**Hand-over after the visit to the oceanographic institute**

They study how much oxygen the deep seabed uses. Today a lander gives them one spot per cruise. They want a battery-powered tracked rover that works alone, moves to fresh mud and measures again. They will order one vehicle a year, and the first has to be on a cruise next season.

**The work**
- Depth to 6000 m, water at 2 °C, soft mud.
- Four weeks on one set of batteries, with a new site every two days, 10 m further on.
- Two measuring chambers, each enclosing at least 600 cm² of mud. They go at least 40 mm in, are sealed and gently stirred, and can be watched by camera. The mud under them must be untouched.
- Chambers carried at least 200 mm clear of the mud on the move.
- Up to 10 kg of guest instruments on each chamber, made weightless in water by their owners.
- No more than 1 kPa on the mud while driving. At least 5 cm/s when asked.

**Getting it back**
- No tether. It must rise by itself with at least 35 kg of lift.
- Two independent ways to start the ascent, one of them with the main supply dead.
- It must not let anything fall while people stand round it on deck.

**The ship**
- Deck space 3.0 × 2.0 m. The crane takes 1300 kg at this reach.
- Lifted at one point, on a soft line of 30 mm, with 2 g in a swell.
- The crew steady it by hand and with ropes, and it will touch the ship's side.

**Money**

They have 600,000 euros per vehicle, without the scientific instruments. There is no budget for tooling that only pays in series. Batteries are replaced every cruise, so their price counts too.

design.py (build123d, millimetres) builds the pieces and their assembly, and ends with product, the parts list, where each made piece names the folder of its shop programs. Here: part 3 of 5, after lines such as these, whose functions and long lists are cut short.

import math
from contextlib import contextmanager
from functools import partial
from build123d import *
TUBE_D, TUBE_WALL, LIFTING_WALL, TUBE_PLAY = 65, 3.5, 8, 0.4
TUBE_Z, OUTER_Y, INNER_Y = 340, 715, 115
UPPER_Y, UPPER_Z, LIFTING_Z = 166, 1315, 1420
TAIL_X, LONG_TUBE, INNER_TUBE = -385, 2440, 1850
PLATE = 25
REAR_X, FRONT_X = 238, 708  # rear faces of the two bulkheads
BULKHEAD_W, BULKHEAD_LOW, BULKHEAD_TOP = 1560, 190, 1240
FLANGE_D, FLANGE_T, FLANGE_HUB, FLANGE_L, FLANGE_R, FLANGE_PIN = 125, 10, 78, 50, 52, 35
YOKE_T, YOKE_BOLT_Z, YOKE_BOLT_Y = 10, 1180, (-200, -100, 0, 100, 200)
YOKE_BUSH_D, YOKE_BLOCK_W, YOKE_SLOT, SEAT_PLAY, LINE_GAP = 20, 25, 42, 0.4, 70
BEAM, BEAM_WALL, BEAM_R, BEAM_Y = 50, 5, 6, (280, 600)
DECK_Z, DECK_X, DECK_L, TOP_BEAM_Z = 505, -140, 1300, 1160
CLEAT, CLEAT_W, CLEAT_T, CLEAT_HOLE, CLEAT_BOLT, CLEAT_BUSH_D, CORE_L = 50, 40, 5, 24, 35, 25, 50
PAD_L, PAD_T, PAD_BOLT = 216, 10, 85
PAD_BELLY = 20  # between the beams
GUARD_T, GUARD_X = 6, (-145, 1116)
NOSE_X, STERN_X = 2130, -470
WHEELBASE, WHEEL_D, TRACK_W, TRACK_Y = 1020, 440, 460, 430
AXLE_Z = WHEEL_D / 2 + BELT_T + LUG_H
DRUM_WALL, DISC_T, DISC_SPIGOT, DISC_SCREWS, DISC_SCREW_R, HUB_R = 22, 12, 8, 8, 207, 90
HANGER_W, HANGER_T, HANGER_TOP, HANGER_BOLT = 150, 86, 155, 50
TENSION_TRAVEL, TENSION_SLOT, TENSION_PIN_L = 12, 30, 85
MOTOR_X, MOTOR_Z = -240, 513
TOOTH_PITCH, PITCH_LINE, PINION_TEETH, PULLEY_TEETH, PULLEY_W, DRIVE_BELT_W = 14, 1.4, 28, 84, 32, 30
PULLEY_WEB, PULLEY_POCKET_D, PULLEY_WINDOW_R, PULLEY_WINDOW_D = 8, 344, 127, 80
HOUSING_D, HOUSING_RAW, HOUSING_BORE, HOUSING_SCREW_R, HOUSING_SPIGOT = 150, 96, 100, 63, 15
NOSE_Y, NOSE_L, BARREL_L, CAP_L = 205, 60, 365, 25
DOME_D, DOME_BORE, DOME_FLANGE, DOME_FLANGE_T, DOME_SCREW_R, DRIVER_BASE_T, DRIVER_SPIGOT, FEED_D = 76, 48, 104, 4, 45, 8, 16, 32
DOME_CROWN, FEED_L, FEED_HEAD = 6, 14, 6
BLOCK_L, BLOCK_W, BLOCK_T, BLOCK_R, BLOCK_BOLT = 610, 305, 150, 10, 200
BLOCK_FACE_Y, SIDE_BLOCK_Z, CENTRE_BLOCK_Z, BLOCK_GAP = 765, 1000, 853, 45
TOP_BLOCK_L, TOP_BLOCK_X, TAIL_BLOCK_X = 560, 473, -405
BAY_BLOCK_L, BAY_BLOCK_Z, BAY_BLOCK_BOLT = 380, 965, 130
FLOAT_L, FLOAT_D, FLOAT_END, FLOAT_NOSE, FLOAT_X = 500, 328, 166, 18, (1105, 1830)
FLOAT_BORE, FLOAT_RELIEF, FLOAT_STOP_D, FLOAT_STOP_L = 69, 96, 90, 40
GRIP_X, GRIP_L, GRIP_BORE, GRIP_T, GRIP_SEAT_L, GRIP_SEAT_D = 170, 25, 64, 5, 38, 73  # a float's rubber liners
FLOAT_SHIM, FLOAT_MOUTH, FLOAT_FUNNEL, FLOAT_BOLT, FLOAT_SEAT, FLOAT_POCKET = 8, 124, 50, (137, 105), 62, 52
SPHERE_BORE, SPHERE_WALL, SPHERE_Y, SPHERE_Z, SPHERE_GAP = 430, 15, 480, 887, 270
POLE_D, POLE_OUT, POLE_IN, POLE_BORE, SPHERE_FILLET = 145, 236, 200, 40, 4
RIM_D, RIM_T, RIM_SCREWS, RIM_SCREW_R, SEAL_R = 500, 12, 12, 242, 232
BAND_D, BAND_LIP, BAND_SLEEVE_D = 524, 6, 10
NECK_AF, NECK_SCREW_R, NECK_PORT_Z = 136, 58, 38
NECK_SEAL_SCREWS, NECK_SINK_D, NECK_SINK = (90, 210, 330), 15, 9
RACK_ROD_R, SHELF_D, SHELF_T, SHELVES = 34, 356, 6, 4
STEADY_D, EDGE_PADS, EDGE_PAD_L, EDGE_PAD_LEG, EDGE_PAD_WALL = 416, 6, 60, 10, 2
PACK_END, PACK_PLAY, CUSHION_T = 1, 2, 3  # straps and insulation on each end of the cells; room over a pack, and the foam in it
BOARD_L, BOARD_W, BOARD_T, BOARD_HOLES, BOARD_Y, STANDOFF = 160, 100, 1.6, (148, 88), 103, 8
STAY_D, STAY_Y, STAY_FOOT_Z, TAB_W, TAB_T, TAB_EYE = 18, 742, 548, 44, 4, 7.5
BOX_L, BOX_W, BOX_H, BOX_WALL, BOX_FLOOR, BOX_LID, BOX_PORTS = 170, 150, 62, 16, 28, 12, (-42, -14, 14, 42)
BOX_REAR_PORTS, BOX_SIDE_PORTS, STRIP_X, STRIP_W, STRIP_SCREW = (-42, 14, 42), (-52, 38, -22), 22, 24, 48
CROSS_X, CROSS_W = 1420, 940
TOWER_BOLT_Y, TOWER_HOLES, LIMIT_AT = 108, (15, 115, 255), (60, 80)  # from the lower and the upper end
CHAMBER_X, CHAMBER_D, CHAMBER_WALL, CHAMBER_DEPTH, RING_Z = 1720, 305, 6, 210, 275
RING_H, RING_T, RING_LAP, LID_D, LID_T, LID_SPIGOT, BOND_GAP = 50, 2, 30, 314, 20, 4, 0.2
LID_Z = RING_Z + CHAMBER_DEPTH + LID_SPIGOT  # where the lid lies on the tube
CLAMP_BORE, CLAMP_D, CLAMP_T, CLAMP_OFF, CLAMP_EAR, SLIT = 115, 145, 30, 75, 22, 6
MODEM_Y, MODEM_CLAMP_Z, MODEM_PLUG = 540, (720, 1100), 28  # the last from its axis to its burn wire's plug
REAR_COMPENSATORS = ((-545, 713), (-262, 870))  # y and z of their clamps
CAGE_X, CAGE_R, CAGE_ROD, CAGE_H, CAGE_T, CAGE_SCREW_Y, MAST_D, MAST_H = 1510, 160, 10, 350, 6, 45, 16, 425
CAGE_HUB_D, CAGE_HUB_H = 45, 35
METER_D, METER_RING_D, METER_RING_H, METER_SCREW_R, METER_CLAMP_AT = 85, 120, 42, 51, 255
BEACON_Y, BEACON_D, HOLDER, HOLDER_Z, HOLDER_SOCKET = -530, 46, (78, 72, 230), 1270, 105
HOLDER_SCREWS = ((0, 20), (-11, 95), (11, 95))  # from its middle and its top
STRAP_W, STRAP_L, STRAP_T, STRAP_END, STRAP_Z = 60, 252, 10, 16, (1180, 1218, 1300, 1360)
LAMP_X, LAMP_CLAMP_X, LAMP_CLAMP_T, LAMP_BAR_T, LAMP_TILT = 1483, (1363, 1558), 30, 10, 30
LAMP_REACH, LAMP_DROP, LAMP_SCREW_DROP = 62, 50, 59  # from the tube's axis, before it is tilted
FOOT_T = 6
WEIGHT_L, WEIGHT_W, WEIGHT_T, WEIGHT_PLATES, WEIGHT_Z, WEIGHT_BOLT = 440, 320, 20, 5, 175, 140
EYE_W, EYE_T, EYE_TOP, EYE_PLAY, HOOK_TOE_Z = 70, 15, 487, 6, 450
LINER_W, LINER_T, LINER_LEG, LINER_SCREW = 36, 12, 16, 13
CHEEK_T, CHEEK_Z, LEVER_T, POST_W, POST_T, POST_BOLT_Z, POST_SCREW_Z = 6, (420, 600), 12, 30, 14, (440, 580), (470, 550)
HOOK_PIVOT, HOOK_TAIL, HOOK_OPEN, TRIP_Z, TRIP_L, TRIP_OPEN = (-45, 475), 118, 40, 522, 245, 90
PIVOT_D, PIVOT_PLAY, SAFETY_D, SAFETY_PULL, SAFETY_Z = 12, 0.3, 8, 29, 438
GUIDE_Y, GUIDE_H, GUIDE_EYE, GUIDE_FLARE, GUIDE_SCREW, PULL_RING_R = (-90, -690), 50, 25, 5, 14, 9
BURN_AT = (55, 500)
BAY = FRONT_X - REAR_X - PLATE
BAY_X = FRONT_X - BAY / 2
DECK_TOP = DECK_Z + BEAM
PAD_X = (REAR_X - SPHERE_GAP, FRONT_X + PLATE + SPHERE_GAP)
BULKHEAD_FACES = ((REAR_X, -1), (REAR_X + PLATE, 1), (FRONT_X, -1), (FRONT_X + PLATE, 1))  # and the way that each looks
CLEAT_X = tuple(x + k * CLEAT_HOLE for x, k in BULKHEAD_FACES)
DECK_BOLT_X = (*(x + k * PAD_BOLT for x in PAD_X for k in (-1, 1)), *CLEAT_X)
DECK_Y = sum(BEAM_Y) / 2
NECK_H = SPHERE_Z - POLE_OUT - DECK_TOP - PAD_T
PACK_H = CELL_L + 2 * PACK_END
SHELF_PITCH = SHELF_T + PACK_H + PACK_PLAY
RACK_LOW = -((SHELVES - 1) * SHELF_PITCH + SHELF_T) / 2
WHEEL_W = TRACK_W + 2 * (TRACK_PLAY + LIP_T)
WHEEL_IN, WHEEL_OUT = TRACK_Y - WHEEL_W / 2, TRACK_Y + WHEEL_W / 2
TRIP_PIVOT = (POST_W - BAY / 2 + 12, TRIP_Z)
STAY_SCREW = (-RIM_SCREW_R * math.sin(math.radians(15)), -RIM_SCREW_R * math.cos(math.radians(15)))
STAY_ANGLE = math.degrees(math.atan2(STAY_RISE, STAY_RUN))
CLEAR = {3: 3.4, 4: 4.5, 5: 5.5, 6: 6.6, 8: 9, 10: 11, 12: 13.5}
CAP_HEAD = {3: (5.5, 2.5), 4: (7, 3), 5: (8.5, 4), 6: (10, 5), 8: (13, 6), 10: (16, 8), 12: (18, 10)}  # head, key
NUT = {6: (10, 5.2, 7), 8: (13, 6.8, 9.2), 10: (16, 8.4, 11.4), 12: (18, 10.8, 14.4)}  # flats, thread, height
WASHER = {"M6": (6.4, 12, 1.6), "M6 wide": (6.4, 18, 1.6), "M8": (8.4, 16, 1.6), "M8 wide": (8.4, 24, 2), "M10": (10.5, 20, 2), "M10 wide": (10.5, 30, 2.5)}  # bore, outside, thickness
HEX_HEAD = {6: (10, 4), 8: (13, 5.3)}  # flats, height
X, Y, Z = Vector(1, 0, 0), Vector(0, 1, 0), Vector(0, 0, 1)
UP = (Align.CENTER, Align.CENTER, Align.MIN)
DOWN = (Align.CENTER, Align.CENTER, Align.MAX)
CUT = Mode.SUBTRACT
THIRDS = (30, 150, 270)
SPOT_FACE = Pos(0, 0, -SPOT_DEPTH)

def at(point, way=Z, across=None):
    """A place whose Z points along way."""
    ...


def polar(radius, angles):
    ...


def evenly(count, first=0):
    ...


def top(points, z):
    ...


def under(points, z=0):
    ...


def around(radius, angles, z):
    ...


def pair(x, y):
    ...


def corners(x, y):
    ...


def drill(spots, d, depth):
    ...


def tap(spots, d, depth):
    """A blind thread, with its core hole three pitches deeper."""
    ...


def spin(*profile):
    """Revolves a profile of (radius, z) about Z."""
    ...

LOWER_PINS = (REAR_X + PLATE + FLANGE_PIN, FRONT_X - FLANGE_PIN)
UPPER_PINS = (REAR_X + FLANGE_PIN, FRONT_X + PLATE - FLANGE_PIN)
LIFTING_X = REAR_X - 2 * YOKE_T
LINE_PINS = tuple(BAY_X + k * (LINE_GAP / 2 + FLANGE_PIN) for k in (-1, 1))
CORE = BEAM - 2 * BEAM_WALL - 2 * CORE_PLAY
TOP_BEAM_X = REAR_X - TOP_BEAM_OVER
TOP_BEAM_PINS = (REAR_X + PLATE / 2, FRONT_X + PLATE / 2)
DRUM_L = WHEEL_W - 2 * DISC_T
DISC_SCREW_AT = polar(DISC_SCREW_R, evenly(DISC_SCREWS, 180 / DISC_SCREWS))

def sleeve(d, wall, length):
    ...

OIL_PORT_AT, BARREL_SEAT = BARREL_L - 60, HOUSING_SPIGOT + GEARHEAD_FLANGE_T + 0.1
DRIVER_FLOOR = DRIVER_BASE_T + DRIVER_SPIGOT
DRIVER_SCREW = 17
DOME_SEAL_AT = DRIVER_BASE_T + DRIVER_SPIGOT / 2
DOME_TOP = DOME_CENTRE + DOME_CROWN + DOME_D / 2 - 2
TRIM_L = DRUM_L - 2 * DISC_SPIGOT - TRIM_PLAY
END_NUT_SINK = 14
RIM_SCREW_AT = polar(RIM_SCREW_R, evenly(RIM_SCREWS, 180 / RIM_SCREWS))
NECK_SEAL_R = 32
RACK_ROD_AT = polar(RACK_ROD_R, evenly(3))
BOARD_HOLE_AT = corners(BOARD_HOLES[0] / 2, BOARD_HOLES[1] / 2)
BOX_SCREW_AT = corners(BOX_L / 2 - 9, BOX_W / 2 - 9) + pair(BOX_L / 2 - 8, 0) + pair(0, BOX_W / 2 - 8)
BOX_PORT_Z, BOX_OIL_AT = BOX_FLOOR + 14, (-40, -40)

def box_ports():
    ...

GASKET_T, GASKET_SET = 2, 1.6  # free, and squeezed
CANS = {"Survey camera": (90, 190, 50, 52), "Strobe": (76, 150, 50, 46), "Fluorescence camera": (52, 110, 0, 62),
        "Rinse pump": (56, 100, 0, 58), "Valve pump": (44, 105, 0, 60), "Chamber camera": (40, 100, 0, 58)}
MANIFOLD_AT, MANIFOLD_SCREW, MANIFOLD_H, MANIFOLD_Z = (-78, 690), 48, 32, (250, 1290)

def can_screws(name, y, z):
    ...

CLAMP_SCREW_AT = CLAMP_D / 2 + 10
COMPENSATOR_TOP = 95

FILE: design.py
def make_compensator():
    """Rolling diaphragm, loaded by the spring on its tail rod. Three bars guard the spring; the fill valve stands beside the nipple."""
    r = CLAMP_BORE / 2
    with BuildPart() as unit:
        coils = [p for k in range(6) for p in ((13, -175 + 14 * k), (21, -172 + 14 * k), (21, -168 + 14 * k), (13, -165 + 14 * k))]
        spin((0, -190), (22, -190), (22, -182), (13, -182), *coils, (13, -90), (r - 4, -90), (r, -86), (r, 18), (r + 4, 18), (r + 4, 34), (r - 6, 34),
             (r - 8, 62), (r - 22, 72), (11, 72), (11, COMPENSATOR_TOP), (0, COMPENSATOR_TOP))
        with Locations((0, 0, -190)):
            Cylinder(40, 6, align=UP)
            with PolarLocations(34, 3):
                Cylinder(4, 102, align=UP)
        with Locations((0, 24, 70)):
            Cylinder(8, 20, align=UP)
    return unit.part


def make_modem():
    r = CLAMP_BORE / 2
    with BuildPart() as unit:
        spin((0, -60), (10, -60), (10, -35), (r, -35), (r, 520), (r - 12, 530), (r - 12, 545), (r - 2, 550), (r - 2, 650), (r - 10, 660), (0, 660))
        with Locations((MODEM_PLUG, 0, -60)):  # for its burn wire
            Cylinder(10, 26, align=UP)
    return unit.part


def can_reach(name):
    """How far its axis stands from the mounting face."""
    d, length, tilt, _ = CANS[name]
    return FOOT_T + d / 2 + (length / 2 * math.sin(math.radians(tilt)) - 8 if tilt else -2)


def can_axis(name):
    """Z points out of its connector end."""
    return Pos(0, 0, can_reach(name)) * Rot(X=-90 - CANS[name][2])


def instrument_can(name):
    """A pressure housing on a foot; Z points away from the mounting face, Y up."""
    d, length, tilt, half = CANS[name]
    r, end = d / 2, length / 2
    with BuildPart(mode=Mode.PRIVATE) as housing:
        spin((0, 3 - end), (r - 7, 3 - end), (r - 5, -end), (r, -end), (r, 14 - end), (r - 1.5, 14 - end), (r - 1.5, end - 12), (r, end - 12),
             (r, end - 2), (r - 2, end), (7, end), (7, end + 16), (0, end + 16))
    with BuildPart() as unit:
        with Locations(can_axis(name)):
            add(housing.part)
        if tilt:
            Box(2 * half + 16, 100, FOOT_T, align=UP)
            Box(20, 40, can_reach(name), align=UP)
        else:
            Box(38, 2 * half + 16, FOOT_T, align=UP)
        drill(top(can_screws(name, 0, 0), FOOT_T), CLEAR[5], FOOT_T)
    return unit.part


def make_manifold():
    """Moulded breakout: one cable in, up to eight out."""
    with BuildPart() as unit:
        Box(20, 2 * MANIFOLD_SCREW + 16, FOOT_T, align=UP)
        Box(36, 76, MANIFOLD_H, align=UP)
        fillet(unit.edges().group_by(Axis.Z)[-1], 5)
        drill(top(pair(0, MANIFOLD_SCREW), FOOT_T), CLEAR[5], FOOT_T)
    return unit.part


OPTODE_H = 290


def make_optode():
    with BuildPart() as unit:
        spin((0, -32), (7, -32), (7, -LID_T), (8, -LID_T), (8, 0), (18, 0), (18, 128), (26, 128), (26, 168), (18, 168), (18, 240), (20, 240), (20, 256), (12, 262), (12, OPTODE_H), (0, OPTODE_H))
    return unit.part


def make_sediment_switch():
    """A light footpad on a wand, 45 above the cutting edge."""
    drop = LID_Z - RING_Z - 45
    with BuildPart() as unit:
        spin((0, -drop), (16, -drop), (16, 3 - drop), (7, 6 - drop), (7, 0), (5, 0), (5, 24), (0, 24))
    return unit.part


def make_limit_switch():
    with BuildPart() as unit:
        Cylinder(6, 42, align=DOWN)
        with BuildSketch():
            RegularPolygon(8.5, 6, major_radius=False)
        extrude(amount=5)
        Cylinder(5, 18, align=UP)
    return unit.part


CONNECTOR_H, PLUG_THREAD = 42, 12


def connector(tail):
    """Bulkhead receptacle with its mated plug and locking sleeve; tail is the diameter over its cable or hose."""
    with BuildPart() as unit:
        spin((0, -PLUG_THREAD), (7, -PLUG_THREAD), (8, 1 - PLUG_THREAD), (8, 0), (10, 0), (10, 8), (12, 8), (12, 28), (tail / 2 + 0.5, 30), (tail / 2, CONNECTOR_H), (0, CONNECTOR_H))
        with BuildSketch():
            RegularPolygon(11, 6, major_radius=False)
        extrude(amount=7)
    return unit.part


def make_relief_valve():
    """Lets the cells' gas out on the way up."""
    with BuildPart() as unit:
        spin((0, -12), (7, -12), (8, -11), (8, 0), (10, 0), (10, 20), (8, 22), (0, 22))
        with BuildSketch():
            RegularPolygon(11, 6, major_radius=False)
        extrude(amount=7)
    return unit.part


CAGE_POSTS = polar(CAGE_R, (0, 90, 270))


def cage_frame():
    """A square on its corners, with an eye for each rod."""
    with BuildSketch(mode=Mode.PRIVATE) as outline:
        side = CAGE_R * math.sqrt(2)
        Rectangle(side + CAGE_ROD, side + CAGE_ROD, rotation=45)
        Rectangle(side - CAGE_ROD, side - CAGE_ROD, rotation=45, mode=CUT)
        for angle in (0, 90):
            Rectangle(2 * CAGE_R, CAGE_ROD, rotation=angle)
        with Locations(*CAGE_POSTS):
            Circle(12)
        with Locations((-CAGE_R, 0)):
            Circle(15)
    extrude(outline.sketch, CAGE_T)


def cage_eyes(d):
    drill(top(CAGE_POSTS, CAGE_T), d, CAGE_T)
    drill(top([(-CAGE_R, 0)], CAGE_T), MAST_D + 0.3, CAGE_T)


CAGE_SCREW_AT = [(CROSS_X + PLATE / 2 - CAGE_X, s * CAGE_SCREW_Y) for s in (-1, 1)]
METER_SCREW_AT = polar(METER_SCREW_R, evenly(3, 45))


def make_cage_base():
    with BuildPart() as base:
        cage_frame()
        Cylinder(METER_RING_D / 2 + 6, CAGE_T, align=UP)
        with Locations((CAGE_SCREW_AT[0][0] + 12, 0)):
            Box(52, 2 * CAGE_SCREW_Y + 66, CAGE_T, align=UP)
        cage_eyes(CAGE_ROD + 0.3)
        drill(top([(0, 0)], CAGE_T), METER_D + 1, CAGE_T)
        drill(top(CAGE_SCREW_AT, CAGE_T), CLEAR[8], CAGE_T)
        drill(top(METER_SCREW_AT, CAGE_T), 5, CAGE_T)
    return base.part


def make_cage_top():
    with BuildPart() as frame:
        cage_frame()
        Cylinder(CAGE_HUB_D / 2, CAGE_T, align=UP)
        cage_eyes(CLEAR[5])
        drill(top([(0, 0)], CAGE_T), CLEAR[5], CAGE_T)
    return frame.part


def make_cage_hub():
    with BuildPart() as hub:
        Cylinder(CAGE_HUB_D / 2, CAGE_HUB_H, align=UP)
        tap(top([(0, 0)], CAGE_HUB_H), 5, 12)
    return hub.part


def make_cage_rod():
    with BuildPart() as rod:
        Cylinder(CAGE_ROD / 2, CAGE_H, align=UP)
        tap(top([(0, 0)], CAGE_H), 5, 12)
    return rod.part


def make_cage_mast():
    return sleeve(MAST_D, 3, MAST_H)


def make_flasher():
    with BuildPart() as unit:
        Cylinder(MAST_D / 2 - 3.05, 25, align=DOWN)
        Cylinder(11, 10, align=UP)
        with Locations((0, 0, 16)):
            Sphere(13)
    return unit.part


def make_meter_ring():
    r, bore = METER_RING_D / 2, METER_D / 2 + 0.25
    with BuildPart() as ring:
        spin((bore, 0), (r, 0), (r, METER_RING_H - 2), (r - 2, METER_RING_H), (bore + 1, METER_RING_H), (bore, METER_RING_H - 1))
        drill(top(METER_SCREW_AT, METER_RING_H), CLEAR[5], METER_RING_H)
        drill(around(r, [METER_CLAMP_AT], METER_RING_H / 2), 6, r)
    return ring.part


METER_DROP = 200


def make_current_meter():
    """Acoustic, with compass and tilt; Z = 0 is under its flange."""
    r = METER_D / 2
    with BuildPart() as unit:
        spin((0, -METER_DROP), (r, -METER_DROP), (r, 0), (METER_RING_D / 2, 0), (METER_RING_D / 2, 8), (r, 8), (r, 34), (18, 38), (15, 75), (8, 85),
             (8, 128), (15, 132), (15, 148), (7, 152), (7, 220), (12, 222), (12, 238), (0, 240))
        for z, turn in ((230, 0), (140, 90)):
            with Locations(Pos(0, 0, z) * Rot(Z=turn) * Rot(Y=90)):
                Cylinder(4, 170)
            with Locations(*top(polar(85, (turn, turn + 180)), z + (4 if turn else -4))):
                Cylinder(6, 20)
        for x, z, lean, length in ((-6, 52, -40, 48), (27, 32, 0, 72)):  # its two plugs
            with Locations(Pos(x, 0, z) * Rot(Y=lean)):
                Cylinder(9, length, align=UP)
        drill(top(METER_SCREW_AT, 8), CLEAR[5], 8)
    return unit.part


def make_beacon_holder():
    length, width, height = HOLDER
    with BuildPart() as holder:
        with BuildSketch():
            Rectangle(length, width)
        extrude(amount=height)
        drill(top([(0, 0)], height), BEACON_D + 0.3, HOLDER_SOCKET)
        tap([at((length / 2, 0, z - HOLDER_Z), X) for z in STRAP_Z[2:]], 8, 28)
        drill([at((x, -width / 2, height - down), -Y) for x, down in HOLDER_SCREWS], 6, width / 2)
    return holder.part


def make_beacon_strap():
    with BuildPart() as strap:
        with BuildSketch():
            with Locations((0, STRAP_Z[0] - STRAP_END + STRAP_L / 2)):
                RectangleRounded(STRAP_W, STRAP_L, 8)
        extrude(amount=STRAP_T)
        drill(top([(0, z) for z in STRAP_Z[:2]], STRAP_T), CLEAR[10], STRAP_T)
        drill(top([(0, z) for z in STRAP_Z[2:]], STRAP_T), CLEAR[8], STRAP_T)
    return strap.part


def make_beacon():
    """Its origin is in the holder's mouth."""
    r = BEACON_D / 2
    with BuildPart() as unit:
        spin((0, -HOLDER_SOCKET), (r, -HOLDER_SOCKET), (r, 80), (r - 1, 82), (r, 84), (r, 260), (0, 260))
    return unit.part

def make_beacon_head():
    r = BEACON_D / 2 + 1
    with BuildPart() as unit:
        spin((0, 260), (r, 260), (r, 310), (9, 328), (4, 330), (4, 365), (1.5, 370), (1.5, 520), (0, 520))
    return unit.part


def make_lamp_clamp():
    """Slit collar, turned on the right outer tube to aim the lamp; its long ear carries the lamp bar."""
    r = TUBE_D / 2 + 11
    with BuildPart() as clamp:
        with BuildSketch() as outline:
            Circle(r)
            with Locations((-CLAMP_EAR, -LAMP_SCREW_DROP - 12)):
                Rectangle(CLAMP_EAR + LAMP_REACH, 48, align=Align.MIN)
            fillet([v for v in outline.vertices() if abs(math.hypot(v.X, v.Y) - r) < 0.01 and v.Y < -1], 6)
            Circle(TUBE_D / 2, mode=CUT)
            Rectangle(SLIT, 2 * r + 60, align=(Align.CENTER, Align.MAX), mode=CUT)
        extrude(amount=LAMP_CLAMP_T)
        drill([at((-CLAMP_EAR, -LAMP_SCREW_DROP, LAMP_CLAMP_T / 2), -X)], CLEAR[8], CLAMP_EAR + LAMP_REACH)
    return clamp.part


LAMP_BODY, LAMP_SCREW = 56, 42


def make_lamp_bar():
    """Drawn about the lamp's axis."""
    ends = [x + LAMP_CLAMP_T / 2 - LAMP_X for x in LAMP_CLAMP_X]
    with BuildPart() as bar:
        with BuildSketch():
            with Locations((sum(ends) / 2, 0)):
                RectangleRounded(ends[1] - ends[0] + LAMP_CLAMP_T, 76, 10)
        extrude(amount=LAMP_BAR_T)
        drill(top([(0, 0)], LAMP_BAR_T), LAMP_BODY + 0.5, LAMP_BAR_T)
        drill(top([(x, LAMP_DROP - LAMP_SCREW_DROP) for x in ends], LAMP_BAR_T), CLEAR[8], LAMP_BAR_T)
        drill(top(pair(LAMP_SCREW, 0), LAMP_BAR_T), CLEAR[5], LAMP_BAR_T)
    return bar.part


def make_lamp():
    with BuildPart() as unit:
        spin((0, -120), (LAMP_BODY / 2, -120), (LAMP_BODY / 2, 0), (61, 0), (61, 16), (58, 19), (22, 19), (20, 34), (10, 38), (10, 55), (0, 55))
        drill(under(pair(LAMP_SCREW, 0)), 5, 13)
    return unit.part


# ---------------------------------------------------------------- Ballast release

def make_weight_plate():
    """Fills the bay's length, so that the bulkheads take its fore-and-aft load."""
    with BuildPart() as plate:
        with BuildSketch():
            RectangleRounded(WEIGHT_L, WEIGHT_W, 15)
            Rectangle(EYE_T + 0.6, EYE_W + 0.6, mode=CUT)
        extrude(amount=WEIGHT_T)
        drill(top(pair(WEIGHT_BOLT, 0), WEIGHT_T), 15, WEIGHT_T)
    return plate.part


def make_weight_eye():
    """The plates lie on its foot; the hook reaches through its eye, and touches only the liner."""
    with BuildPart() as eye:
        with BuildSketch():
            with Locations((0, WEIGHT_Z - 20)):
                RectangleRounded(EYE_W, EYE_TOP - WEIGHT_Z + 20, 8, align=(Align.CENTER, Align.MIN))
                Rectangle(EYE_W + 70, 20, align=(Align.CENTER, Align.MIN))
            with Locations((0, HOOK_TOE_Z + LINER_T)):
                Rectangle(LINER_W + 1, 50 + LINER_T, align=(Align.CENTER, Align.MAX), mode=CUT)
        extrude(amount=EYE_T / 2, both=True)
        drill(liner_screws(EYE_TOP), CLEAR[4], EYE_TOP - HOOK_TOE_Z)
    return eye.part


def liner_screws(height):
    return [at((k * LINER_SCREW, height, 0), Y) for k in (-1, 1)]


def make_eye_liner():
    """Insulates the steel weight from the titanium hook."""
    with BuildPart() as liner:
        with BuildSketch():
            with Locations((0, HOOK_TOE_Z + LINER_T)):
                RectangleRounded(LINER_W, LINER_T + LINER_LEG, 1, align=(Align.CENTER, Align.MAX))
            with Locations((0, HOOK_TOE_Z)):
                Rectangle(LEVER_T + 4, LINER_LEG, align=(Align.CENTER, Align.MAX), mode=CUT)
        extrude(amount=EYE_T / 2, both=True)
        tap(liner_screws(HOOK_TOE_Z + LINER_T), 4, 12)
    return liner.part


HOOK_BACK = 14
SAFETY_AT = (HOOK_PIVOT[0] - HOOK_BACK - SAFETY_D / 2 - 0.5, SAFETY_Z)
HOOK_STOP = tuple(p + v for p, v in zip(HOOK_PIVOT, (Rot(Z=-HOOK_OPEN) * Pos(-HOOK_BACK - PIVOT_D / 2, -38)).position))
CHEEK_BOLTS = [(k * (BAY - POST_W) / 2, z) for k in (-1, 1) for z in POST_BOLT_Z]
BURN_SCREWS = [(BURN_AT[0], BURN_AT[1] - 22), (BURN_AT[0], BURN_AT[1] - 52)]


def make_release_cheek():
    """The eye hangs free in its notch, with room for rust."""
    low, high = CHEEK_Z
    with BuildPart() as cheek:
        with BuildSketch():
            with Locations((0, (low + high) / 2)):
                RectangleRounded(BAY - 1, high - low, 6)
            with Locations((0, EYE_TOP + 4 + EYE_PLAY)):
                Rectangle(EYE_T + 2 * EYE_PLAY, high - low, align=(Align.CENTER, Align.MAX), mode=CUT)
            with Locations((BURN_AT[0] + 25, TRIP_Z + 15)):
                RectangleRounded(110, 64, 12, mode=CUT)
        extrude(amount=CHEEK_T)
        drill(top([HOOK_PIVOT, TRIP_PIVOT, HOOK_STOP, SAFETY_AT], CHEEK_T), 8.2, CHEEK_T)
        drill(top(CHEEK_BOLTS, CHEEK_T), CLEAR[8], CHEEK_T)
        drill(top(BURN_SCREWS, CHEEK_T), 5, CHEEK_T)
    return cheek.part


def make_release_post():
    low, high = CHEEK_Z
    with BuildPart() as post:
        Box(POST_W, POST_T, high - low, align=UP)
        drill([at((0, POST_T / 2, z - low), Y) for z in POST_BOLT_Z], CLEAR[8], POST_T)
        tap([at((-POST_W / 2, 0, z - low), -X) for z in POST_SCREW_Z], 8, 18)
    return post.part


def make_release_hook():
    """Drawn about its pivot. The weight hangs beside the pivot and swings the toe clear."""
    toe, tip, lift = HOOK_TOE_Z - HOOK_PIVOT[1], EYE_T / 2 + 4 - HOOK_PIVOT[0], TRIP_Z - HOOK_PIVOT[1] - 10
    with BuildPart() as hook:
        with BuildSketch():
            Polygon((-HOOK_BACK, toe - 20), (tip - 12, toe - 20), (tip, toe - 8), (tip, toe), (HOOK_BACK, toe), (HOOK_BACK, 0), (0, 0), (-HOOK_TAIL + 40, lift - 6),
                    (-HOOK_TAIL + 10, lift), (-HOOK_TAIL, lift), (-HOOK_TAIL, lift - 12), (-HOOK_BACK, -17), align=None)
            with Locations((0, -3)):
                Circle(HOOK_BACK)
        extrude(amount=LEVER_T / 2, both=True)
        drill(top([(0, 0)], LEVER_T / 2), PIVOT_D + PIVOT_PLAY, LEVER_T)
    return hook.part


def make_trip_lever():
    """Lies over the hook's tail; the burn wires hold its far end down."""
    with BuildPart() as lever:
        with BuildSketch():
            Circle(10)
            Polygon((0, -10), (40, -10), (60, -6), (TRIP_L, -2), (TRIP_L, 12), (30, 12), (0, 10), align=None)
        extrude(amount=LEVER_T / 2, both=True)
        drill(top([(0, 0)], LEVER_T / 2), PIVOT_D + PIVOT_PLAY, LEVER_T)
    return lever.part


def make_pivot_sleeve():
    """The pivot's bolt draws the cheeks onto it, and leaves the lever 1 mm a side."""
    return sleeve(PIVOT_D, 1.8, POST_T)


def make_safety_pin():
    """Stands behind the hook on deck and under the crane. It has no button: once the rover is in the water, 30 N on the lanyard
    press its spring ball in, and draw it out through the guides."""
    # The ball stands behind the far cheek; it is drawn pressed in
    r, grip = SAFETY_D / 2, POST_T + 2 * CHEEK_T
    with BuildPart() as pin:
        spin((0, -grip - 8), (r - 1, -grip - 8), (r, -grip - 7), (r, 0), (7, 0), (7, 3), (r, 4), (r, PULL_RING_R + 3), (r - 1, PULL_RING_R + 4), (0, PULL_RING_R + 4))
        drill(around(r, [90], -grip - 2), 3.6, 1.5)
        with Locations((0, r - 1.7, -grip - 2)):
            Sphere(1.6)
        with Locations(at((0, 0, 2 * PULL_RING_R), X, Z)):
            Torus(PULL_RING_R, 1)
    return pin.part


GUIDE_SCREW_AT = [(y - PLATE / 2, SAFETY_Z + k * GUIDE_SCREW) for y in GUIDE_Y for k in (-1, 1)]


def make_lanyard_guide():
    """An arm on the rear bulkhead. Two keep the lanyard in line with the safety pin and clear of the right track, however it is pulled."""
    reach, r = BAY / 2 + SAFETY_AT[0], GUIDE_EYE / 2
    with BuildPart() as guide:
        with BuildSketch():
            Rectangle(reach, GUIDE_H, align=(Align.MIN, Align.CENTER))
            with Locations((reach, 0)):
                Circle(GUIDE_H / 2)
                Circle(r, mode=CUT)
        extrude(amount=PLATE)
        chamfer([e for e in guide.edges().filter_by(GeomType.CIRCLE) if abs(e.radius - r) < 0.01], GUIDE_FLARE)
        tap([at((0, k * GUIDE_SCREW, PLATE / 2), -X) for k in (-1, 1)], 8, 22)
    return guide.part


def make_burn_link():
    """Insulated terminal of a burn wire, with its cathode."""
    with BuildPart() as unit:
        with Locations((0, -35)):
            Box(24, 62, 14, align=UP)
        drill(top([(0, y - BURN_AT[1]) for _, y in BURN_SCREWS], 14), CLEAR[5], 14)
    return unit.part


# ---------------------------------------------------------------- Standard parts

def key_socket(across, z, depth):
    with BuildSketch(Plane.XY.offset(z), mode=Mode.PRIVATE) as socket:
        RegularPolygon(across / 2, 6, major_radius=False)
    extrude(socket.sketch, -depth, mode=CUT)


def shank(d, length):
    return [(0, -length), (d / 2 - 0.6, -length), (d / 2, 0.6 - length)]


def cap_screw(d, length):
    head, key = CAP_HEAD[d]
    with BuildPart() as screw:
        spin(*shank(d, length), (d / 2, 0), (head / 2, 0), (head / 2, 0.9 * d), (head / 2 - 0.1 * d, d), (0, d))
        key_socket(key, d, 0.55 * d)
    return screw.part


def hex_screw(d, length):
    flats, height = HEX_HEAD[d]
    with BuildPart() as screw:
        spin(*shank(d, length), (d / 2, 0), (0, 0))
        with BuildSketch():
            RegularPolygon(flats / 2, 6, major_radius=False)
        extrude(amount=height)
    return screw.part


def flat_screw(d, length):
    with BuildPart() as screw:
        spin(*shank(d, length), (d / 2, -0.62 * d), (1.12 * d, 0), (0, 0))
        key_socket(CAP_HEAD[d][1] - 1, 0, 0.44 * d)
    return screw.part


def set_screw(d, length):
    with BuildPart() as screw:
        spin(*shank(d, length), (d / 2, 0), (0, 0))
        key_socket(d / 2, 0, 0.6 * d)
    return screw.part


def threaded_rod(d, length):
    with BuildPart() as rod:
        spin(*shank(d, length), (d / 2, 0), (0, 0))
    return rod.part


def lock_nut(d):
    flats, thread, height = NUT[d]
    with BuildPart() as nut:
        with BuildSketch():
            RegularPolygon(flats / 2, 6, major_radius=False)
        extrude(amount=thread)
        Cylinder(0.46 * flats, height, align=UP)
        drill(top([(0, 0)], height), d, height)
    return nut.part


def washer(size):
    bore, outside, thickness = WASHER[size]
    return sleeve(outside, (outside - bore) / 2, thickness)


def spring_pin(d, length):
    with BuildPart() as pin:
        spin((0.31 * d, 0), (0.4 * d, 0), (d / 2, 0.2 * d), (d / 2, length - 0.2 * d), (0.4 * d, length), (0.31 * d, length))
    return pin.part


def dowel(d, length):
    with BuildPart() as pin:
        spin((0, 0), (0.4 * d, 0), (d / 2, 0.1 * d), (d / 2, length - 0.1 * d), (0.4 * d, length), (0, length))
    return pin.part


def o_ring(bore, cord):
    with BuildPart() as ring:
        Torus((bore + cord) / 2, cord / 2)
    return ring.part


# ---------------------------------------------------------------- Assembly, in the order of building

places, bodies, joins, benches = {}, {"frame": []}, [], [[]]
joints, drives, couples, followers, springs, stops, tools, cables, standard, seal_screws = [], [], [], [], [], [], [], [], {}, {}
NORMS = {"Screw": "ISO4762", "Flat screw": "ISO10642", "Hex screw": "ISO4017", "Set screw": "ISO4026", "Rod": "ROD"}
LENGTHS = (6, 8, 10, 12, 16, 20, 25, 30, 35, 40, 45, 50, 55, 60, 65, 70, 75, 80, 90, *range(100, 250, 10))


def axis_of(place):
    return (place * Pos(Z)).position - place.position


def spot(place, x=0, y=0, z=0):
    return (place * Pos(x, y, z)).position


def copy_of(name, place, body="frame"):
    places.setdefault(name, []).append(place)
    copy = f"{name}-{len(places[name])}"
    bodies.setdefault(body, []).append(copy)
    return copy


def step(copies, way=None, **how):
    first, way = not benches[-1], None if how.keys() & {"in_place", "path"} else way
    benches[-1].append({"put": copies} if first else {"put": copies, **({"from": [round(v, 6) for v in way]} if way else {}), **how})


def put(name, place, way=None, body="frame", **how):
    """One copy, which comes along its own Z unless another way is given."""
    copy = copy_of(name, place, body)
    step([copy], way or axis_of(place), **how)
    return copy


def put_all(name, spots, body="frame", sense=1, **how):
    """Copies that don't touch each other; those that come the same way go in together."""
    ways = {}
    for place in spots:
        ways.setdefault(tuple(round(sense * v, 6) for v in axis_of(place)), []).append(copy_of(name, place, body))
    for way, copies in ways.items():
        step(copies, way, **how)
    return [copy for copies in ways.values() for copy in copies]


@contextmanager
def group(name, way, **how):
    """Built on the bench, then fitted as one."""
    benches.append([])
    yield
    steps = benches.pop()
    benches[-1].append({"group": name, "steps": steps})
    step(["@" + name], way, **how)


def within(frame, spots):
    return [frame * s for s in spots]


def washer_size(d, kind):
    return f"M{d}" if kind == "plain" else f"M{d} {kind}"


def on_washers(d, kind, spots, body="frame", travel=30):
    """Washers spread the load on plastics and foam."""
    if not kind:
        return spots
    size = washer_size(d, kind)
    if kind == "plain":
        standard[f"Washer {size}"] = f"ISO7089 {size}"
    put_all(f"Washer {size}", spots, body, travel=travel)
    return [s * Pos(0, 0, WASHER[size][2]) for s in spots]


def screws(d, length, spots, body="frame", kind="Screw", washer=None, **how):
    """Screws without a nut are set with a thread locker that suits the plastic."""
    spots, name = on_washers(d, washer, spots, body), f"{kind} M{d}x{length}"
    if kind == "Seal screw":
        seal_screws[name] = d, length
    else:
        standard[name] = f"{NORMS[kind]} M{d}x{length}"
    return put_all(name, spots, body, **how)


def nuts(d, spots, body="frame", washer=None, travel=30, path=None):
    standard[f"Nut M{d}"] = f"ISO7040 M{d}"
    return put_all(f"Nut M{d}", on_washers(d, washer, spots, body, travel), body, **({"path": path} if path else {"travel": travel}))


def far_side(spots, grip):
    return [s * Pos(0, 0, -grip) * Rot(X=180) for s in spots]


def bolts(d, grip, spots, body="frame", kind="Screw", washers=(None, None), nut_travel=30, **how):
    """washers: under the head, under the nut."""
    length = next(n for n in LENGTHS if n >= grip + sum(WASHER[washer_size(d, w)][2] for w in washers if w) + NUT[d][2] + 1)
    screws(d, length, spots, body, kind, washers[0], **how)
    nuts(d, far_side(spots, grip), body, washers[1], nut_travel)


def tie_rods(d, grip, spots, washer, nut_travel=30):
    """Threaded rods with a washer and a nut at each end."""
    length = 10 * math.ceil((grip + 2 * (WASHER[washer_size(d, washer)][2] + NUT[d][2] + 2)) / 10)
    screws(d, length, [s * Pos(0, 0, (length - grip) / 2) for s in spots], kind="Rod")
    nuts(d, far_side(spots, grip) + spots, washer=washer, travel=nut_travel)


def seal(bore, cord, place, body="frame"):
    name = f"O-ring {bore:g}x{cord:g}"
    standard[name] = f"ORING {bore:g}x{cord:g}"
    return put(name, place, body=body, in_place="opened")


def unit(name, fixed, moving, place, way, bodies_of):
    """A bought unit in two parts, fitted in one step."""
    copies = [copy_of(name + part, place, body) for part, body in zip((fixed, moving), bodies_of)]
    step(copies, way)
    return copies


def joint(name, kind, on, point, axis, **more):
    joints.append({"name": name, "type": kind, "on": on, "moves": name, "at": list(point), "axis": list(axis), **more})


def athwart(x, y=0, z=0):
    """For plates drawn in the vehicle's Y and Z."""
    return at((x, y, z), X)


def lengthwise(x, side, y, z, thickness):
    """For plates drawn in the vehicle's X and Z, between y and y + thickness on that side."""
    return at((x, side * y + max(side, 0) * thickness, z), -Y)


def flanges(name, x, way, centres, grip, length):
    """Flanges on a plate's face at x, screwed from its other side."""
    seats = [at((x, y, z), way) for y, z in centres]
    put_all(name, seats)
    screws(8, length, [s * p for s in seats for p in under(polar(FLANGE_R, THIRDS), -grip)], washer="plain" if grip == PLATE else None)


def clamped(name, seats, place):
    """A cylinder in slit collars."""
    held = put(name, place)
    for seat in seats:
        joins.append([put("Instrument clamp", seat, -axis_of(seat)), held, "clamp"])
        screws(6, 40, [seat * at((CLAMP_EAR, CLAMP_SCREW_AT, 0), X)])


def clamp_feet(seats, grip):
    return [s * at((k * TOWER_BOLT_Y, -CLAMP_OFF - grip, 0), -Y) for s in seats for k in (-1, 1)]


LOWER_TUBES = [(s * y, TUBE_Z) for s in (-1, 1) for y in (INNER_Y, OUTER_Y)]
UPPER_TUBES = [(-UPPER_Y, UPPER_Z), (UPPER_Y, UPPER_Z)]
RELEASE = at((BAY_X, 0, 0), -Y)
CHEEKS = POST_T / 2 + CHEEK_T


def fit_yoke(name, face, way):
    for y in YOKE_BOLT_Y:
        put("Yoke block" if y else "Yoke bush", at((face - way.X * PLATE, y, YOKE_BOLT_Z), way))
    with group(name, way):
        put("Yoke", at((face, 0, 0), way))
        flanges("Tube flange", face, -way, UPPER_TUBES + [(0, LIFTING_Z)], YOKE_T, 20)
    bolts(10, YOKE_T + PLATE, [at((face + way.X * YOKE_T, y, YOKE_BOLT_Z), way) for y in YOKE_BOLT_Y], washers=(None, "wide"))


def fit_beam(name, start, y, z, cores):
    """Its cores are pushed in from the rear end, the farthest first, and lie on its floor while the epoxy cures."""
    with group(f"{name.lower()} at {y}", X):
        beam = put(name, athwart(start, y, z + BEAM / 2))
        for core, x in sorted(cores, key=lambda c: -c[1]):
            joins.append([put(core, athwart(x, y, z + BEAM_WALL + CORE / 2), -X, travel=x - start + CORE_L), beam, "glue"])


def deck_bolts(points, over, washer=None):
    """From below, through a button, a beam and what lies over it."""
    put_all("Guard button", top(points, DECK_Z - GUARD_T), sense=-1)
    bolts(8, GUARD_T + BEAM + over, under(points, DECK_Z - GUARD_T), kind="Flat screw", washers=(None, washer))


def build_frame():
    put("Rear bulkhead", athwart(REAR_X))
    flanges("Tube flange", REAR_X + PLATE, X, LOWER_TUBES, PLATE, 35)
    with group("release frame", X):
        put("Release cheek", RELEASE * Pos(0, 0, -CHEEKS))
        for turn in (0, 180):
            put("Release post", Pos(BAY_X, 0, CHEEK_Z[0]) * Rot(Z=turn) * Pos((POST_W - BAY) / 2, 0), -Y)
        put("Release cheek", RELEASE * Pos(0, 0, POST_T / 2))
        bolts(8, 2 * CHEEKS, within(RELEASE, top(CHEEK_BOLTS, CHEEKS)))
        for s in (-1, 1):
            put("Burn link", at((BAY_X + BURN_AT[0], s * CHEEKS, BURN_AT[1]), s * Y, -s * X))
            screws(5, 20, [at((BAY_X + x, s * (CHEEKS + 14), z), s * Y) for x, z in BURN_SCREWS])
    screws(8, 40, [at((REAR_X, 0, z), -X) for z in POST_SCREW_Z], washer="plain")
    with group("front bulkhead", X):
        put("Front bulkhead", athwart(FRONT_X))
        flanges("Tube flange", FRONT_X, -X, LOWER_TUBES, PLATE, 35)
    screws(8, 40, [athwart(FRONT_X + PLATE, 0, z) for z in POST_SCREW_Z], washer="plain")
    fit_yoke("rear yoke", REAR_X, -X)
    put("Lifting tube", athwart(LIFTING_X, 0, LIFTING_Z))
    for k in (-1, 1):  # two more flanges keep the lifting line in the middle
        put("Tube flange", at((BAY_X + k * LINE_GAP / 2, 0, LIFTING_Z), k * X, Z), X, travel=BAY)
    fit_yoke("front yoke", FRONT_X + PLATE, X)
    bolts(8, FLANGE_HUB, [at((x, -FLANGE_HUB / 2, LIFTING_Z), -Y) for x in LINE_PINS])
    for x in UPPER_PINS:
        bolts(8, FLANGE_HUB, [at((x, 0, LIFTING_Z - FLANGE_HUB / 2), -Z)], path=[[0, 0, -95], [math.copysign(FLANGE_L, BAY_X - x), 0, 0], [0, BULKHEAD_W, 0]])
    for name, y, z in (("Outer tube", OUTER_Y, TUBE_Z), ("Inner tube", INNER_Y, TUBE_Z), ("Upper tube", UPPER_Y, UPPER_Z)):
        put_all(name, [athwart(TAIL_X, s * y, z) for s in (-1, 1)])
    bolts(8, FLANGE_HUB, [at((x, y, z + FLANGE_HUB / 2)) for x in LOWER_PINS for y, z in LOWER_TUBES])
    bolts(8, FLANGE_HUB, [at((x, y, z - FLANGE_HUB / 2), -Z) for x in UPPER_PINS for y, z in UPPER_TUBES], path=[[0, 0, -300], [0, BULKHEAD_W, 0]])
    beams = [s * y for s in (-1, 1) for y in BEAM_Y]
    for y in beams:
        fit_beam("Deck beam", DECK_X, y, DECK_Z, [("Deck core", x) for x in DECK_BOLT_X] + [("Threaded core", BAY_X)] * (y > 0))
    put_all("Cleat bush", [athwart(x, y, DECK_TOP + CLEAT_BOLT) for x in (REAR_X, FRONT_X) for y in beams])
    for x, k in BULKHEAD_FACES:
        for y in beams:
            put("Deck cleat", at((x, y, DECK_TOP), -k * Y, k * X), Z)
    for s in (-1, 1):
        put("Track guard", Pos(0, s * DECK_Y, DECK_Z - GUARD_T), X)
    deck_bolts([(x, y) for x in CLEAT_X for y in beams], CLEAT_T)
    bolts(10, PLATE + 2 * CLEAT_T, [at((x + k * CLEAT_T, y, DECK_TOP + CLEAT_BOLT), k * X) for x, k in BULKHEAD_FACES[1:3] for y in beams])
    for y in beams:
        fit_beam("Top beam", TOP_BEAM_X, y, TOP_BEAM_Z, [("Top core", TOP_BLOCK_X)])
    screws(8, 40, top([(x, y) for x in TOP_BEAM_PINS for y in beams], BULKHEAD_TOP), kind="Hex screw", washer="plain")  # their tips pin the beams


def out_of_bay(s):
    """Off the release, up over the deck beams, and out to that side."""
    return [[0, s * 80, 0], [0, 0, 300], [0, s * BULKHEAD_W / 2, 0]]


def hang_weight():
    with group("drop weight", -Z):
        eye = put("Weight eye", athwart(BAY_X), body="weight")
        plates = [put("Weight plate", Pos(BAY_X, 0, WEIGHT_Z + k * WEIGHT_T), body="weight", travel=EYE_TOP - WEIGHT_Z) for k in range(WEIGHT_PLATES)]
        joins.append([eye, plates[0], "weld"])  # fillet weld
        bolts(12, WEIGHT_PLATES * WEIGHT_T, under([(BAY_X + k * WEIGHT_BOLT, 0) for k in (-1, 1)], WEIGHT_Z), "weight")
        liner = put("Eye liner", athwart(BAY_X), body="weight")
        screws(4, 35, within(athwart(BAY_X), liner_screws(EYE_TOP)), "weight")
    with group("hook on its sleeve", None, path=[[-22, 0, 0], [0, 0, 190]]):
        hook = put("Release hook", RELEASE * Pos(*HOOK_PIVOT), body="hook")
        put("Pivot sleeve", RELEASE * Pos(*HOOK_PIVOT, -POST_T / 2))
    with group("trip lever on its sleeve", Z, travel=BULKHEAD_TOP - TRIP_Z):
        trip = put("Trip lever", RELEASE * Pos(*TRIP_PIVOT), body="trip")
        put("Pivot sleeve", RELEASE * Pos(*TRIP_PIVOT, -POST_T / 2))
    put("Pivot sleeve", RELEASE * Pos(*HOOK_STOP, -POST_T / 2), -Z, travel=60)
    pivots = within(RELEASE, top([HOOK_PIVOT, TRIP_PIVOT, HOOK_STOP], CHEEKS))
    screws(8, 40, pivots, path=out_of_bay(-1))
    nuts(8, far_side(pivots, 2 * CHEEKS), path=out_of_bay(1))
    put("Safety pin", RELEASE * Pos(*SAFETY_AT, CHEEKS), body="safety pin", travel=BULKHEAD_W / 2)
    for y in GUIDE_Y:
        put("Lanyard guide", at((REAR_X + PLATE, y, SAFETY_Z), -Y), X, travel=GUIDE_H)
    screws(8, 45, [at((REAR_X, y, z), -X) for y, z in GUIDE_SCREW_AT], washer="plain")
    freed = {"safety pin": SAFETY_PULL, "trip": TRIP_OPEN}
    joint("safety pin", "slide", "frame", spot(RELEASE, *SAFETY_AT), -Y, range=[0, SAFETY_PULL], comes_out=True)
    joint("trip", "hinge", "frame", spot(RELEASE, *TRIP_PIVOT), -Y, range=[0, TRIP_OPEN], holds_by="load")  # the burn wires hold it until one parts
    joint("hook", "hinge", "frame", spot(RELEASE, *HOOK_PIVOT), Y, range=[0, HOOK_OPEN], after=freed, holds_by=[hook, trip])
    joint("weight", "slide", "frame", (BAY_X, 0, HOOK_TOE_Z), -Z, range=[0, 90], after=freed | {"hook": HOOK_OPEN}, comes_out=True)
    followers.append({"joint": "weight", "between": [liner, hook], "toward": 1})
    stops.append({"joint": "trip", "at": TRIP_OPEN, "between": [trip, "Release post-1"]})


def fit_bulkhead_instruments():
    (ya, za), (yb, zb) = REAR_COMPENSATORS
    for name, seat in (("level compensator", at((REAR_X - CLAMP_OFF, ya, za), -Y, Z)), ("upright compensator", at((REAR_X - CLAMP_OFF, yb, zb), Z, Y))):
        with group(name, -X):
            clamped("Compensator", [seat], seat)
        screws(8, 50, clamp_feet([seat], PLATE), kind="Flat screw")
    seats = [at((FRONT_X + PLATE + CLAMP_OFF, MODEM_Y, z), Z, -Y) for z in MODEM_CLAMP_Z]
    with group("modem", X):
        clamped("Acoustic modem", seats[::-1], seats[0])
    screws(8, 50, clamp_feet(seats, PLATE), kind="Flat screw")
    face = REAR_X + PLATE
    holder = Pos(face - HOLDER[0] / 2, BEACON_Y, HOLDER_Z)
    with group("beacon", X):
        put("Beacon holder", holder)
        put("Beacon strap", athwart(face, BEACON_Y))
        screws(8, 35, [athwart(face + STRAP_T, BEACON_Y, z) for z in STRAP_Z[2:]])
        unit("Beacon", "", " head", holder * Pos(0, 0, HOLDER[2]), Z, ("frame", "frame"))
        for x, down in HOLDER_SCREWS:
            tip = math.sqrt((BEACON_D / 2) ** 2 - max(abs(x) - 2.4, 0) ** 2)  # where the flat of the screw's tip meets the beacon
            screws(6, 20, [holder * at((x, -tip - 20, HOLDER[2] - down), -Y)])
    bolts(10, STRAP_T + PLATE, [athwart(face + STRAP_T, BEACON_Y, z) for z in STRAP_Z[:2]], washers=(None, "wide"))


def fit_foam():
    def deck_block(s, x, z):
        put("Deck block", at((x, s * (BLOCK_FACE_Y - TOP_BLOCK_L / 2), z), Z, s * Y), s * Y)
        return top([(x, s * y) for y in BEAM_Y], z + BLOCK_T)

    inner_faces, wide = ((REAR_X + PLATE, X), (FRONT_X, -X)), ("wide", "wide")
    for face, way in inner_faces:
        seat = at((face, 0, BAY_BLOCK_Z), way, Z)
        put("Bay block", seat, Y)
        bolts(10, PLATE + BLOCK_T, within(seat, under(pair(BAY_BLOCK_BOLT, 0), -PLATE)), washers=wide)
    for face, way, count in ((REAR_X, -X, 2), (FRONT_X + PLATE, X, 1)):
        seat = at((face, 0, CENTRE_BLOCK_Z), way, Z)
        put_all("Block spacer", within(seat, top(pair(BLOCK_BOLT, 0), 0)))
        for k in range(count):
            put("Foam block", seat * Pos(0, 0, BLOCK_GAP + k * BLOCK_T))
        grip = BLOCK_GAP + count * BLOCK_T
        ends = within(seat, top(pair(BLOCK_BOLT, 0), grip))
        if count == 1:
            bolts(10, grip + PLATE, ends, washers=wide, nut_travel=BAY / 2)
        else:
            tie_rods(10, grip + PLATE, ends, "wide", BAY / 2)
    put_all("Block spacer", top([(BAY_X, y) for y in BEAM_Y], DECK_TOP))
    screws(10, 230, deck_block(1, BAY_X, DECK_TOP + BLOCK_GAP), washer="wide")  # into the beams' cores: nothing stands out over the track
    for s in (-1, 1):
        for face, way in inner_faces:
            seat = at((face, s * (BLOCK_FACE_Y - BLOCK_L / 2), SIDE_BLOCK_Z), way)
            put("Foam block", seat, s * Y)
            bolts(10, PLATE + BLOCK_T, within(seat, under(pair(BLOCK_BOLT, 0), -PLATE)), washers=wide)
        bolts(10, BLOCK_T + BEAM, deck_block(s, TOP_BLOCK_X, TOP_BEAM_Z + BEAM), washers=("wide", None))


def fit_tail_blocks():
    put_all("Tail sleeve", [athwart(TAIL_BLOCK_X + 3 * BLOCK_T, y, z) for y, z in UPPER_TUBES], sense=-1, travel=REAR_X - TAIL_X)
    for k, name in ((2, "Tail block"), (1, "Tail block"), (0, "End block")):
        put(name, athwart(TAIL_BLOCK_X + k * BLOCK_T, 0, UPPER_Z), -X, travel=(k + 1) * BLOCK_T)
    tie_rods(8, BLOCK_L - 2 * END_NUT_SINK, [at((TAIL_BLOCK_X + BLOCK_T / 2, BLOCK_L / 2 - END_NUT_SINK, UPPER_Z), Y)], "wide")


def put_liner(middle, k):
    return put("Float liner", middle * athwart(k * GRIP_X - GRIP_L / 2), travel=FLOAT_L / 2 - k * GRIP_X)


def close_float(middle, tube, liners, **lower):
    """The upper half with the shims under it, then the lower half and the bolts."""
    halves = [put("Float half", middle)]
    for turn in (0, 180):
        put("Float shim", middle * Rot(X=turn), -Z)
    halves.append(put("Float half", middle * Rot(X=180), **lower))
    joins.extend([liner, tube, "press"] for liner in liners)
    joins.extend([liner, half, "clamp"] for liner in liners for half in halves)
    bolts(10, 2 * FLOAT_SEAT, within(middle, top(corners(*FLOAT_BOLT), FLOAT_SEAT)), washers=("wide", "wide"), nut_travel=FLOAT_D / 2)


def fit_inner_floats():
    """Each is bolted up loosely on the bench, slid along its soaped tube from the bow, and drawn tight. Yoke and cross plate shut it in."""
    for k, (y, z) in enumerate(UPPER_TUBES, 1):
        middle = Pos(FLOAT_X[0], y, z)
        with group(f"inner float {k}", X, travel=NOSE_X - FLOAT_X[0] + FLOAT_L / 2):
            close_float(middle, f"Upper tube-{k}", [put_liner(middle, -1), put_liner(middle, 1)])


def fit_bow_floats():
    """Each is closed round a stop that is pinned to its tube."""
    for k, (y, z) in enumerate(UPPER_TUBES, 1):
        middle, tube = Pos(FLOAT_X[1], y, z), f"Upper tube-{k}"
        rear = put_liner(middle, -1)
        stop = put("Float stop", middle * athwart(-FLOAT_STOP_L / 2), travel=FLOAT_L / 2)
        out = math.copysign(1, y) * Y
        pin = put("Spring pin", middle * at(-out * TENSION_PIN_L / 2, out))
        joins.extend([pin, other, "press"] for other in (tube, stop))
        close_float(middle, tube, [rear, put_liner(middle, 1)], path=[[0, 0, -FLOAT_RELIEF / 2], [FLOAT_L, 0, 0]])


def pad_frame(x, s):
    """On a sphere's axis, with Y outboard."""
    return Pos(x, s * SPHERE_Y, 0) * Rot(Z=90 - 90 * s)


def put_pad(frame, way=-Z):
    put("Deck pad", frame * Pos(0, DECK_Y - SPHERE_Y, DECK_TOP), way)


def hold_on_pad(frame):
    put_pad(frame)
    screws(10, 50, within(frame, under(polar(NECK_SCREW_R, THIRDS), DECK_TOP - PAD_BELLY)), washer="wide")


def bolt_pad(x, s):
    deck_bolts([(x + k * PAD_BOLT, s * y) for k in (-1, 1) for y in BEAM_Y], PAD_T, "plain")


def shelf_top(level):
    return SPHERE_Z + RACK_LOW + level * SHELF_PITCH + SHELF_T


def load_shelf(frame, level, names):
    for name, s in zip(names, (-1, 1)):
        seat = frame * Pos(0, s * BOARD_Y, shelf_top(level)) * Rot(Z=90 - 90 * s)
        if name.endswith("board"):
            put_all("Standoff", within(seat, top(BOARD_HOLE_AT, 0)))
            put(name, seat * Pos(0, 0, STANDOFF))
            screws(3, 6, within(seat, top(BOARD_HOLE_AT, STANDOFF + BOARD_T)))
        else:
            put(name, seat)
            screws(3, 8, within(seat, top(BOARD_HOLE_AT, 2)))


def fit_steady_shelf(name, seat):
    with group(name, Z):
        shelf = put("Steady shelf", seat)
        for angle in evenly(EDGE_PADS):
            place = seat * Rot(Z=angle)
            joins.append([put("Edge pad", place, axis_of(place * Rot(Y=90))), shelf, "glue"])  # contact adhesive


def fit_sphere(name, x, s, shelves):
    frame = pad_frame(x, s)
    middle, neck = frame * Pos(0, 0, SPHERE_Z), frame * Pos(0, 0, DECK_TOP + PAD_T)
    stay_screw = (-STAY_SCREW[0], -STAY_SCREW[1])
    with group(name, Z):
        put("Sphere neck", neck)
        ports = within(neck, around(NECK_AF / 2, evenly(6), NECK_PORT_Z))
        if "cells" in shelves:
            put("Relief valve", ports.pop(2))
        else:
            put("Data connector", ports.pop(1))
        put_all("Connector", ports)
        seal(2 * NECK_SEAL_R - 3, 3, neck * Pos(0, 0, NECK_H - 1.15))
        put("Sphere bottom", middle * Rot(Y=180), Z)
        screws(8, 90, within(neck, under(polar(NECK_SCREW_R, NECK_SEAL_SCREWS), NECK_SINK)))
        screws(6, 330, within(middle, top(RACK_ROD_AT, 320 - POLE_IN)), kind="Rod")
        put_all("Rack leg", within(middle, top(RACK_ROD_AT, -POLE_IN)))
        for level in range(SHELVES):
            seat = frame * Pos(0, 0, shelf_top(level) - SHELF_T)
            if level and shelves[level] == "cells":
                fit_steady_shelf(f"steady shelf {level}", seat)
            else:
                put("Rack shelf", seat)
            if level < SHELVES - 1:
                put_all("Rack spacer", within(frame, top(RACK_ROD_AT, shelf_top(level))))
            if shelves[level] == "cells":
                pack = put("Battery pack", frame * Pos(0, 0, shelf_top(level)))
                joins.append([put("Pack cushion", frame * Pos(0, 0, shelf_top(level) + PACK_H + (PACK_PLAY - CUSHION_T) / 2)), pack, "glue"])  # self-adhesive
            else:
                load_shelf(frame, level, shelves[level])
        nuts(6, within(frame, top(RACK_ROD_AT, shelf_top(SHELVES - 1))), washer="wide")
        seal(2 * SEAL_R - 4, 4, middle * Pos(0, 0, -1.5))
        put("Sphere top", middle)
        put("Sphere band", middle * Pos(0, 0, RIM_T + BAND_LIP) * Rot(X=180), Z)
        put_all("Band sleeve", within(middle, top(RIM_SCREW_AT, RIM_T)))
        screws(6, 30, within(middle, top([p for p in RIM_SCREW_AT if math.dist(p, stay_screw) > 1], RIM_T + BAND_LIP)), washer="plain")
        hold_on_pad(frame)
    bolt_pad(x, s)
    foot = frame * Pos(SPHERE_GAP, stay_screw[1], STAY_FOOT_Z)
    with group(name + " stay", s * Y):
        lean = polar(1, [STAY_ANGLE])[0]
        stay = put("Stay", frame * at((SPHERE_GAP - TAB_T, STAY_Y - SPHERE_Y, STAY_FOOT_Z), (-lean[0], 0, lean[1]), (-lean[1], 0, -lean[0])))
        for seat in (foot * at((0, 0, 0), -X, Y), middle * at((*stay_screw, -RIM_T), -Z, Y)):
            joins.append([stay, put("Stay tab", seat, -axis_of(seat)), "weld"])  # TIG, under argon
    screws(6, 25, [foot * at((-TAB_T, 0, 0), -X)])
    bolts(6, 2 * RIM_T + BAND_LIP + TAB_T, within(middle, top([stay_screw], RIM_T + BAND_LIP)), kind="Hex screw", washers=("plain", None))  # threaded to its head

JUNCTION = pad_frame(PAD_X[1], 1) * Pos(0, 0, DECK_TOP + PAD_T)
BOX_ELBOW = JUNCTION * at((*BOX_OIL_AT, BOX_H + GASKET_SET + BOX_LID), Z, -X)


def fit_deck():
    fit_sphere("electronics sphere", PAD_X[1], -1, (("Converter", "Video server"), ("Relay board", "Relay board"), ("Computer",), ()))
    fit_sphere("battery sphere", PAD_X[0], 1, ("cells", "cells", "cells", ("Diode board",)))
    put_pad(pad_frame(PAD_X[0], -1), Z)
    bolt_pad(PAD_X[0], -1)
    with group("junction box", X):
        put("Junction box", JUNCTION)
        hold_on_pad(pad_frame(PAD_X[1], 1))
        put_all("Terminal strip", within(JUNCTION, top(pair(STRIP_X, 0), BOX_FLOOR)))
        screws(4, 12, within(JUNCTION, top(corners(STRIP_X, STRIP_SCREW), BOX_FLOOR + 4)))
        *ports, data = within(JUNCTION, box_ports())
        put("Data connector", data)
        put_all("Connector", ports)
        put("Junction gasket", JUNCTION * Pos(0, 0, BOX_H + (GASKET_SET - GASKET_T) / 2))
        put("Junction lid", JUNCTION * Pos(0, 0, BOX_H + GASKET_SET))
        screws(5, 25, within(JUNCTION, top(BOX_SCREW_AT, BOX_H + GASKET_SET + BOX_LID)))
        put("Elbow", BOX_ELBOW)
    bolt_pad(PAD_X[1], 1)


TRIM_CORES = {"left track": "Trim core", "left idler": "Small trim core", "right track": "Small trim core"}


def fit_wheel(body, carrier, x, s, driven):
    """Returns its drum, its pulley and the endless belt, which goes in hung over the pulley."""
    hub, pulley, belt = at((x, s * TRACK_Y, AXLE_Z), s * Y), None, None
    with group(body, -Z, travel=MOTOR_Z + HOUSING_D):
        drum = put("Drive drum" if driven else "Idler drum", hub * Pos(0, 0, -DRUM_L / 2), body=body)
        for turn, bush in ((0, "Outer bush"), (180, "Inner bush")):
            face = hub * Rot(X=turn) * Pos(0, 0, WHEEL_W / 2)
            disc = put("Wheel disc", face * Rot(X=180), axis_of(face), body)
            screws(6, 30, within(face, top(DISC_SCREW_AT, 0)), body, "Flat screw")
            joins.append([put(bush, face, body=body), disc, "press"])
            if not turn and body in TRIM_CORES:
                put(TRIM_CORES[body], hub * Pos(0, 0, -TRIM_L / 2), -s * Y, body, travel=WHEEL_W)
        if driven:
            pulley = put("Wheel pulley", face, body=body)
            screws(8, 25, within(face, top(polar(HUB_R, evenly(6)), PULLEY_WEB)), body)
            belt = put("Drive belt", at((0, s * (WHEEL_IN - PULLEY_W / 2), AXLE_Z), -Y), -s * Y)
    put("Axle", at((x, s * (INNER_Y - HANGER_T / 2), AXLE_Z), s * Y, -s * X), body=carrier)
    screws(8, 55, under([(x, s * y) for y in (INNER_Y, OUTER_Y)], AXLE_Z - HANGER_W / 2), carrier, washer="plain")
    joint(body, "hinge", carrier, hub.position, Y)
    return drum, pulley, belt


DRIVER_OUTLET = at((0, 0, -FEED_L), -Z)


def fit_driver(seat, in_oil, inlet="Connector"):
    """The dry dome with a motor's driver; seat is the face that it is screwed to."""
    with group(f"driver {len(places.get('Driver dome', [])) + 1}", axis_of(seat)):
        put("Driver base", seat)
        if in_oil:
            seal(28.5, 2, seat * Pos(0, 0, -8))
        seal(44.5, 2, seat * Pos(0, 0, DOME_SEAL_AT))
        put("Feedthrough" if in_oil else "Connector", seat * DRIVER_OUTLET)
        put("Motor driver", seat * Pos(0, 0, DRIVER_FLOOR))
        screws(3, 12, within(seat, top(pair(DRIVER_SCREW, 0), DRIVER_FLOOR + 5)))
        put("Driver dome", seat * Pos(0, 0, DRIVER_BASE_T))
        put(inlet, seat * Pos(0, 0, DRIVER_BASE_T + DOME_TOP))


def drive_frame(s):
    return at((MOTOR_X, s * NOSE_Y, MOTOR_Z), s * Y, (MOTOR_X, 0, MOTOR_Z - AXLE_Z))


CAP_AT = NOSE_L + BARREL_L
OIL_ELBOW = at((HOUSING_D / 2, 0, NOSE_L + OIL_PORT_AT), X, -Z) * SPOT_FACE
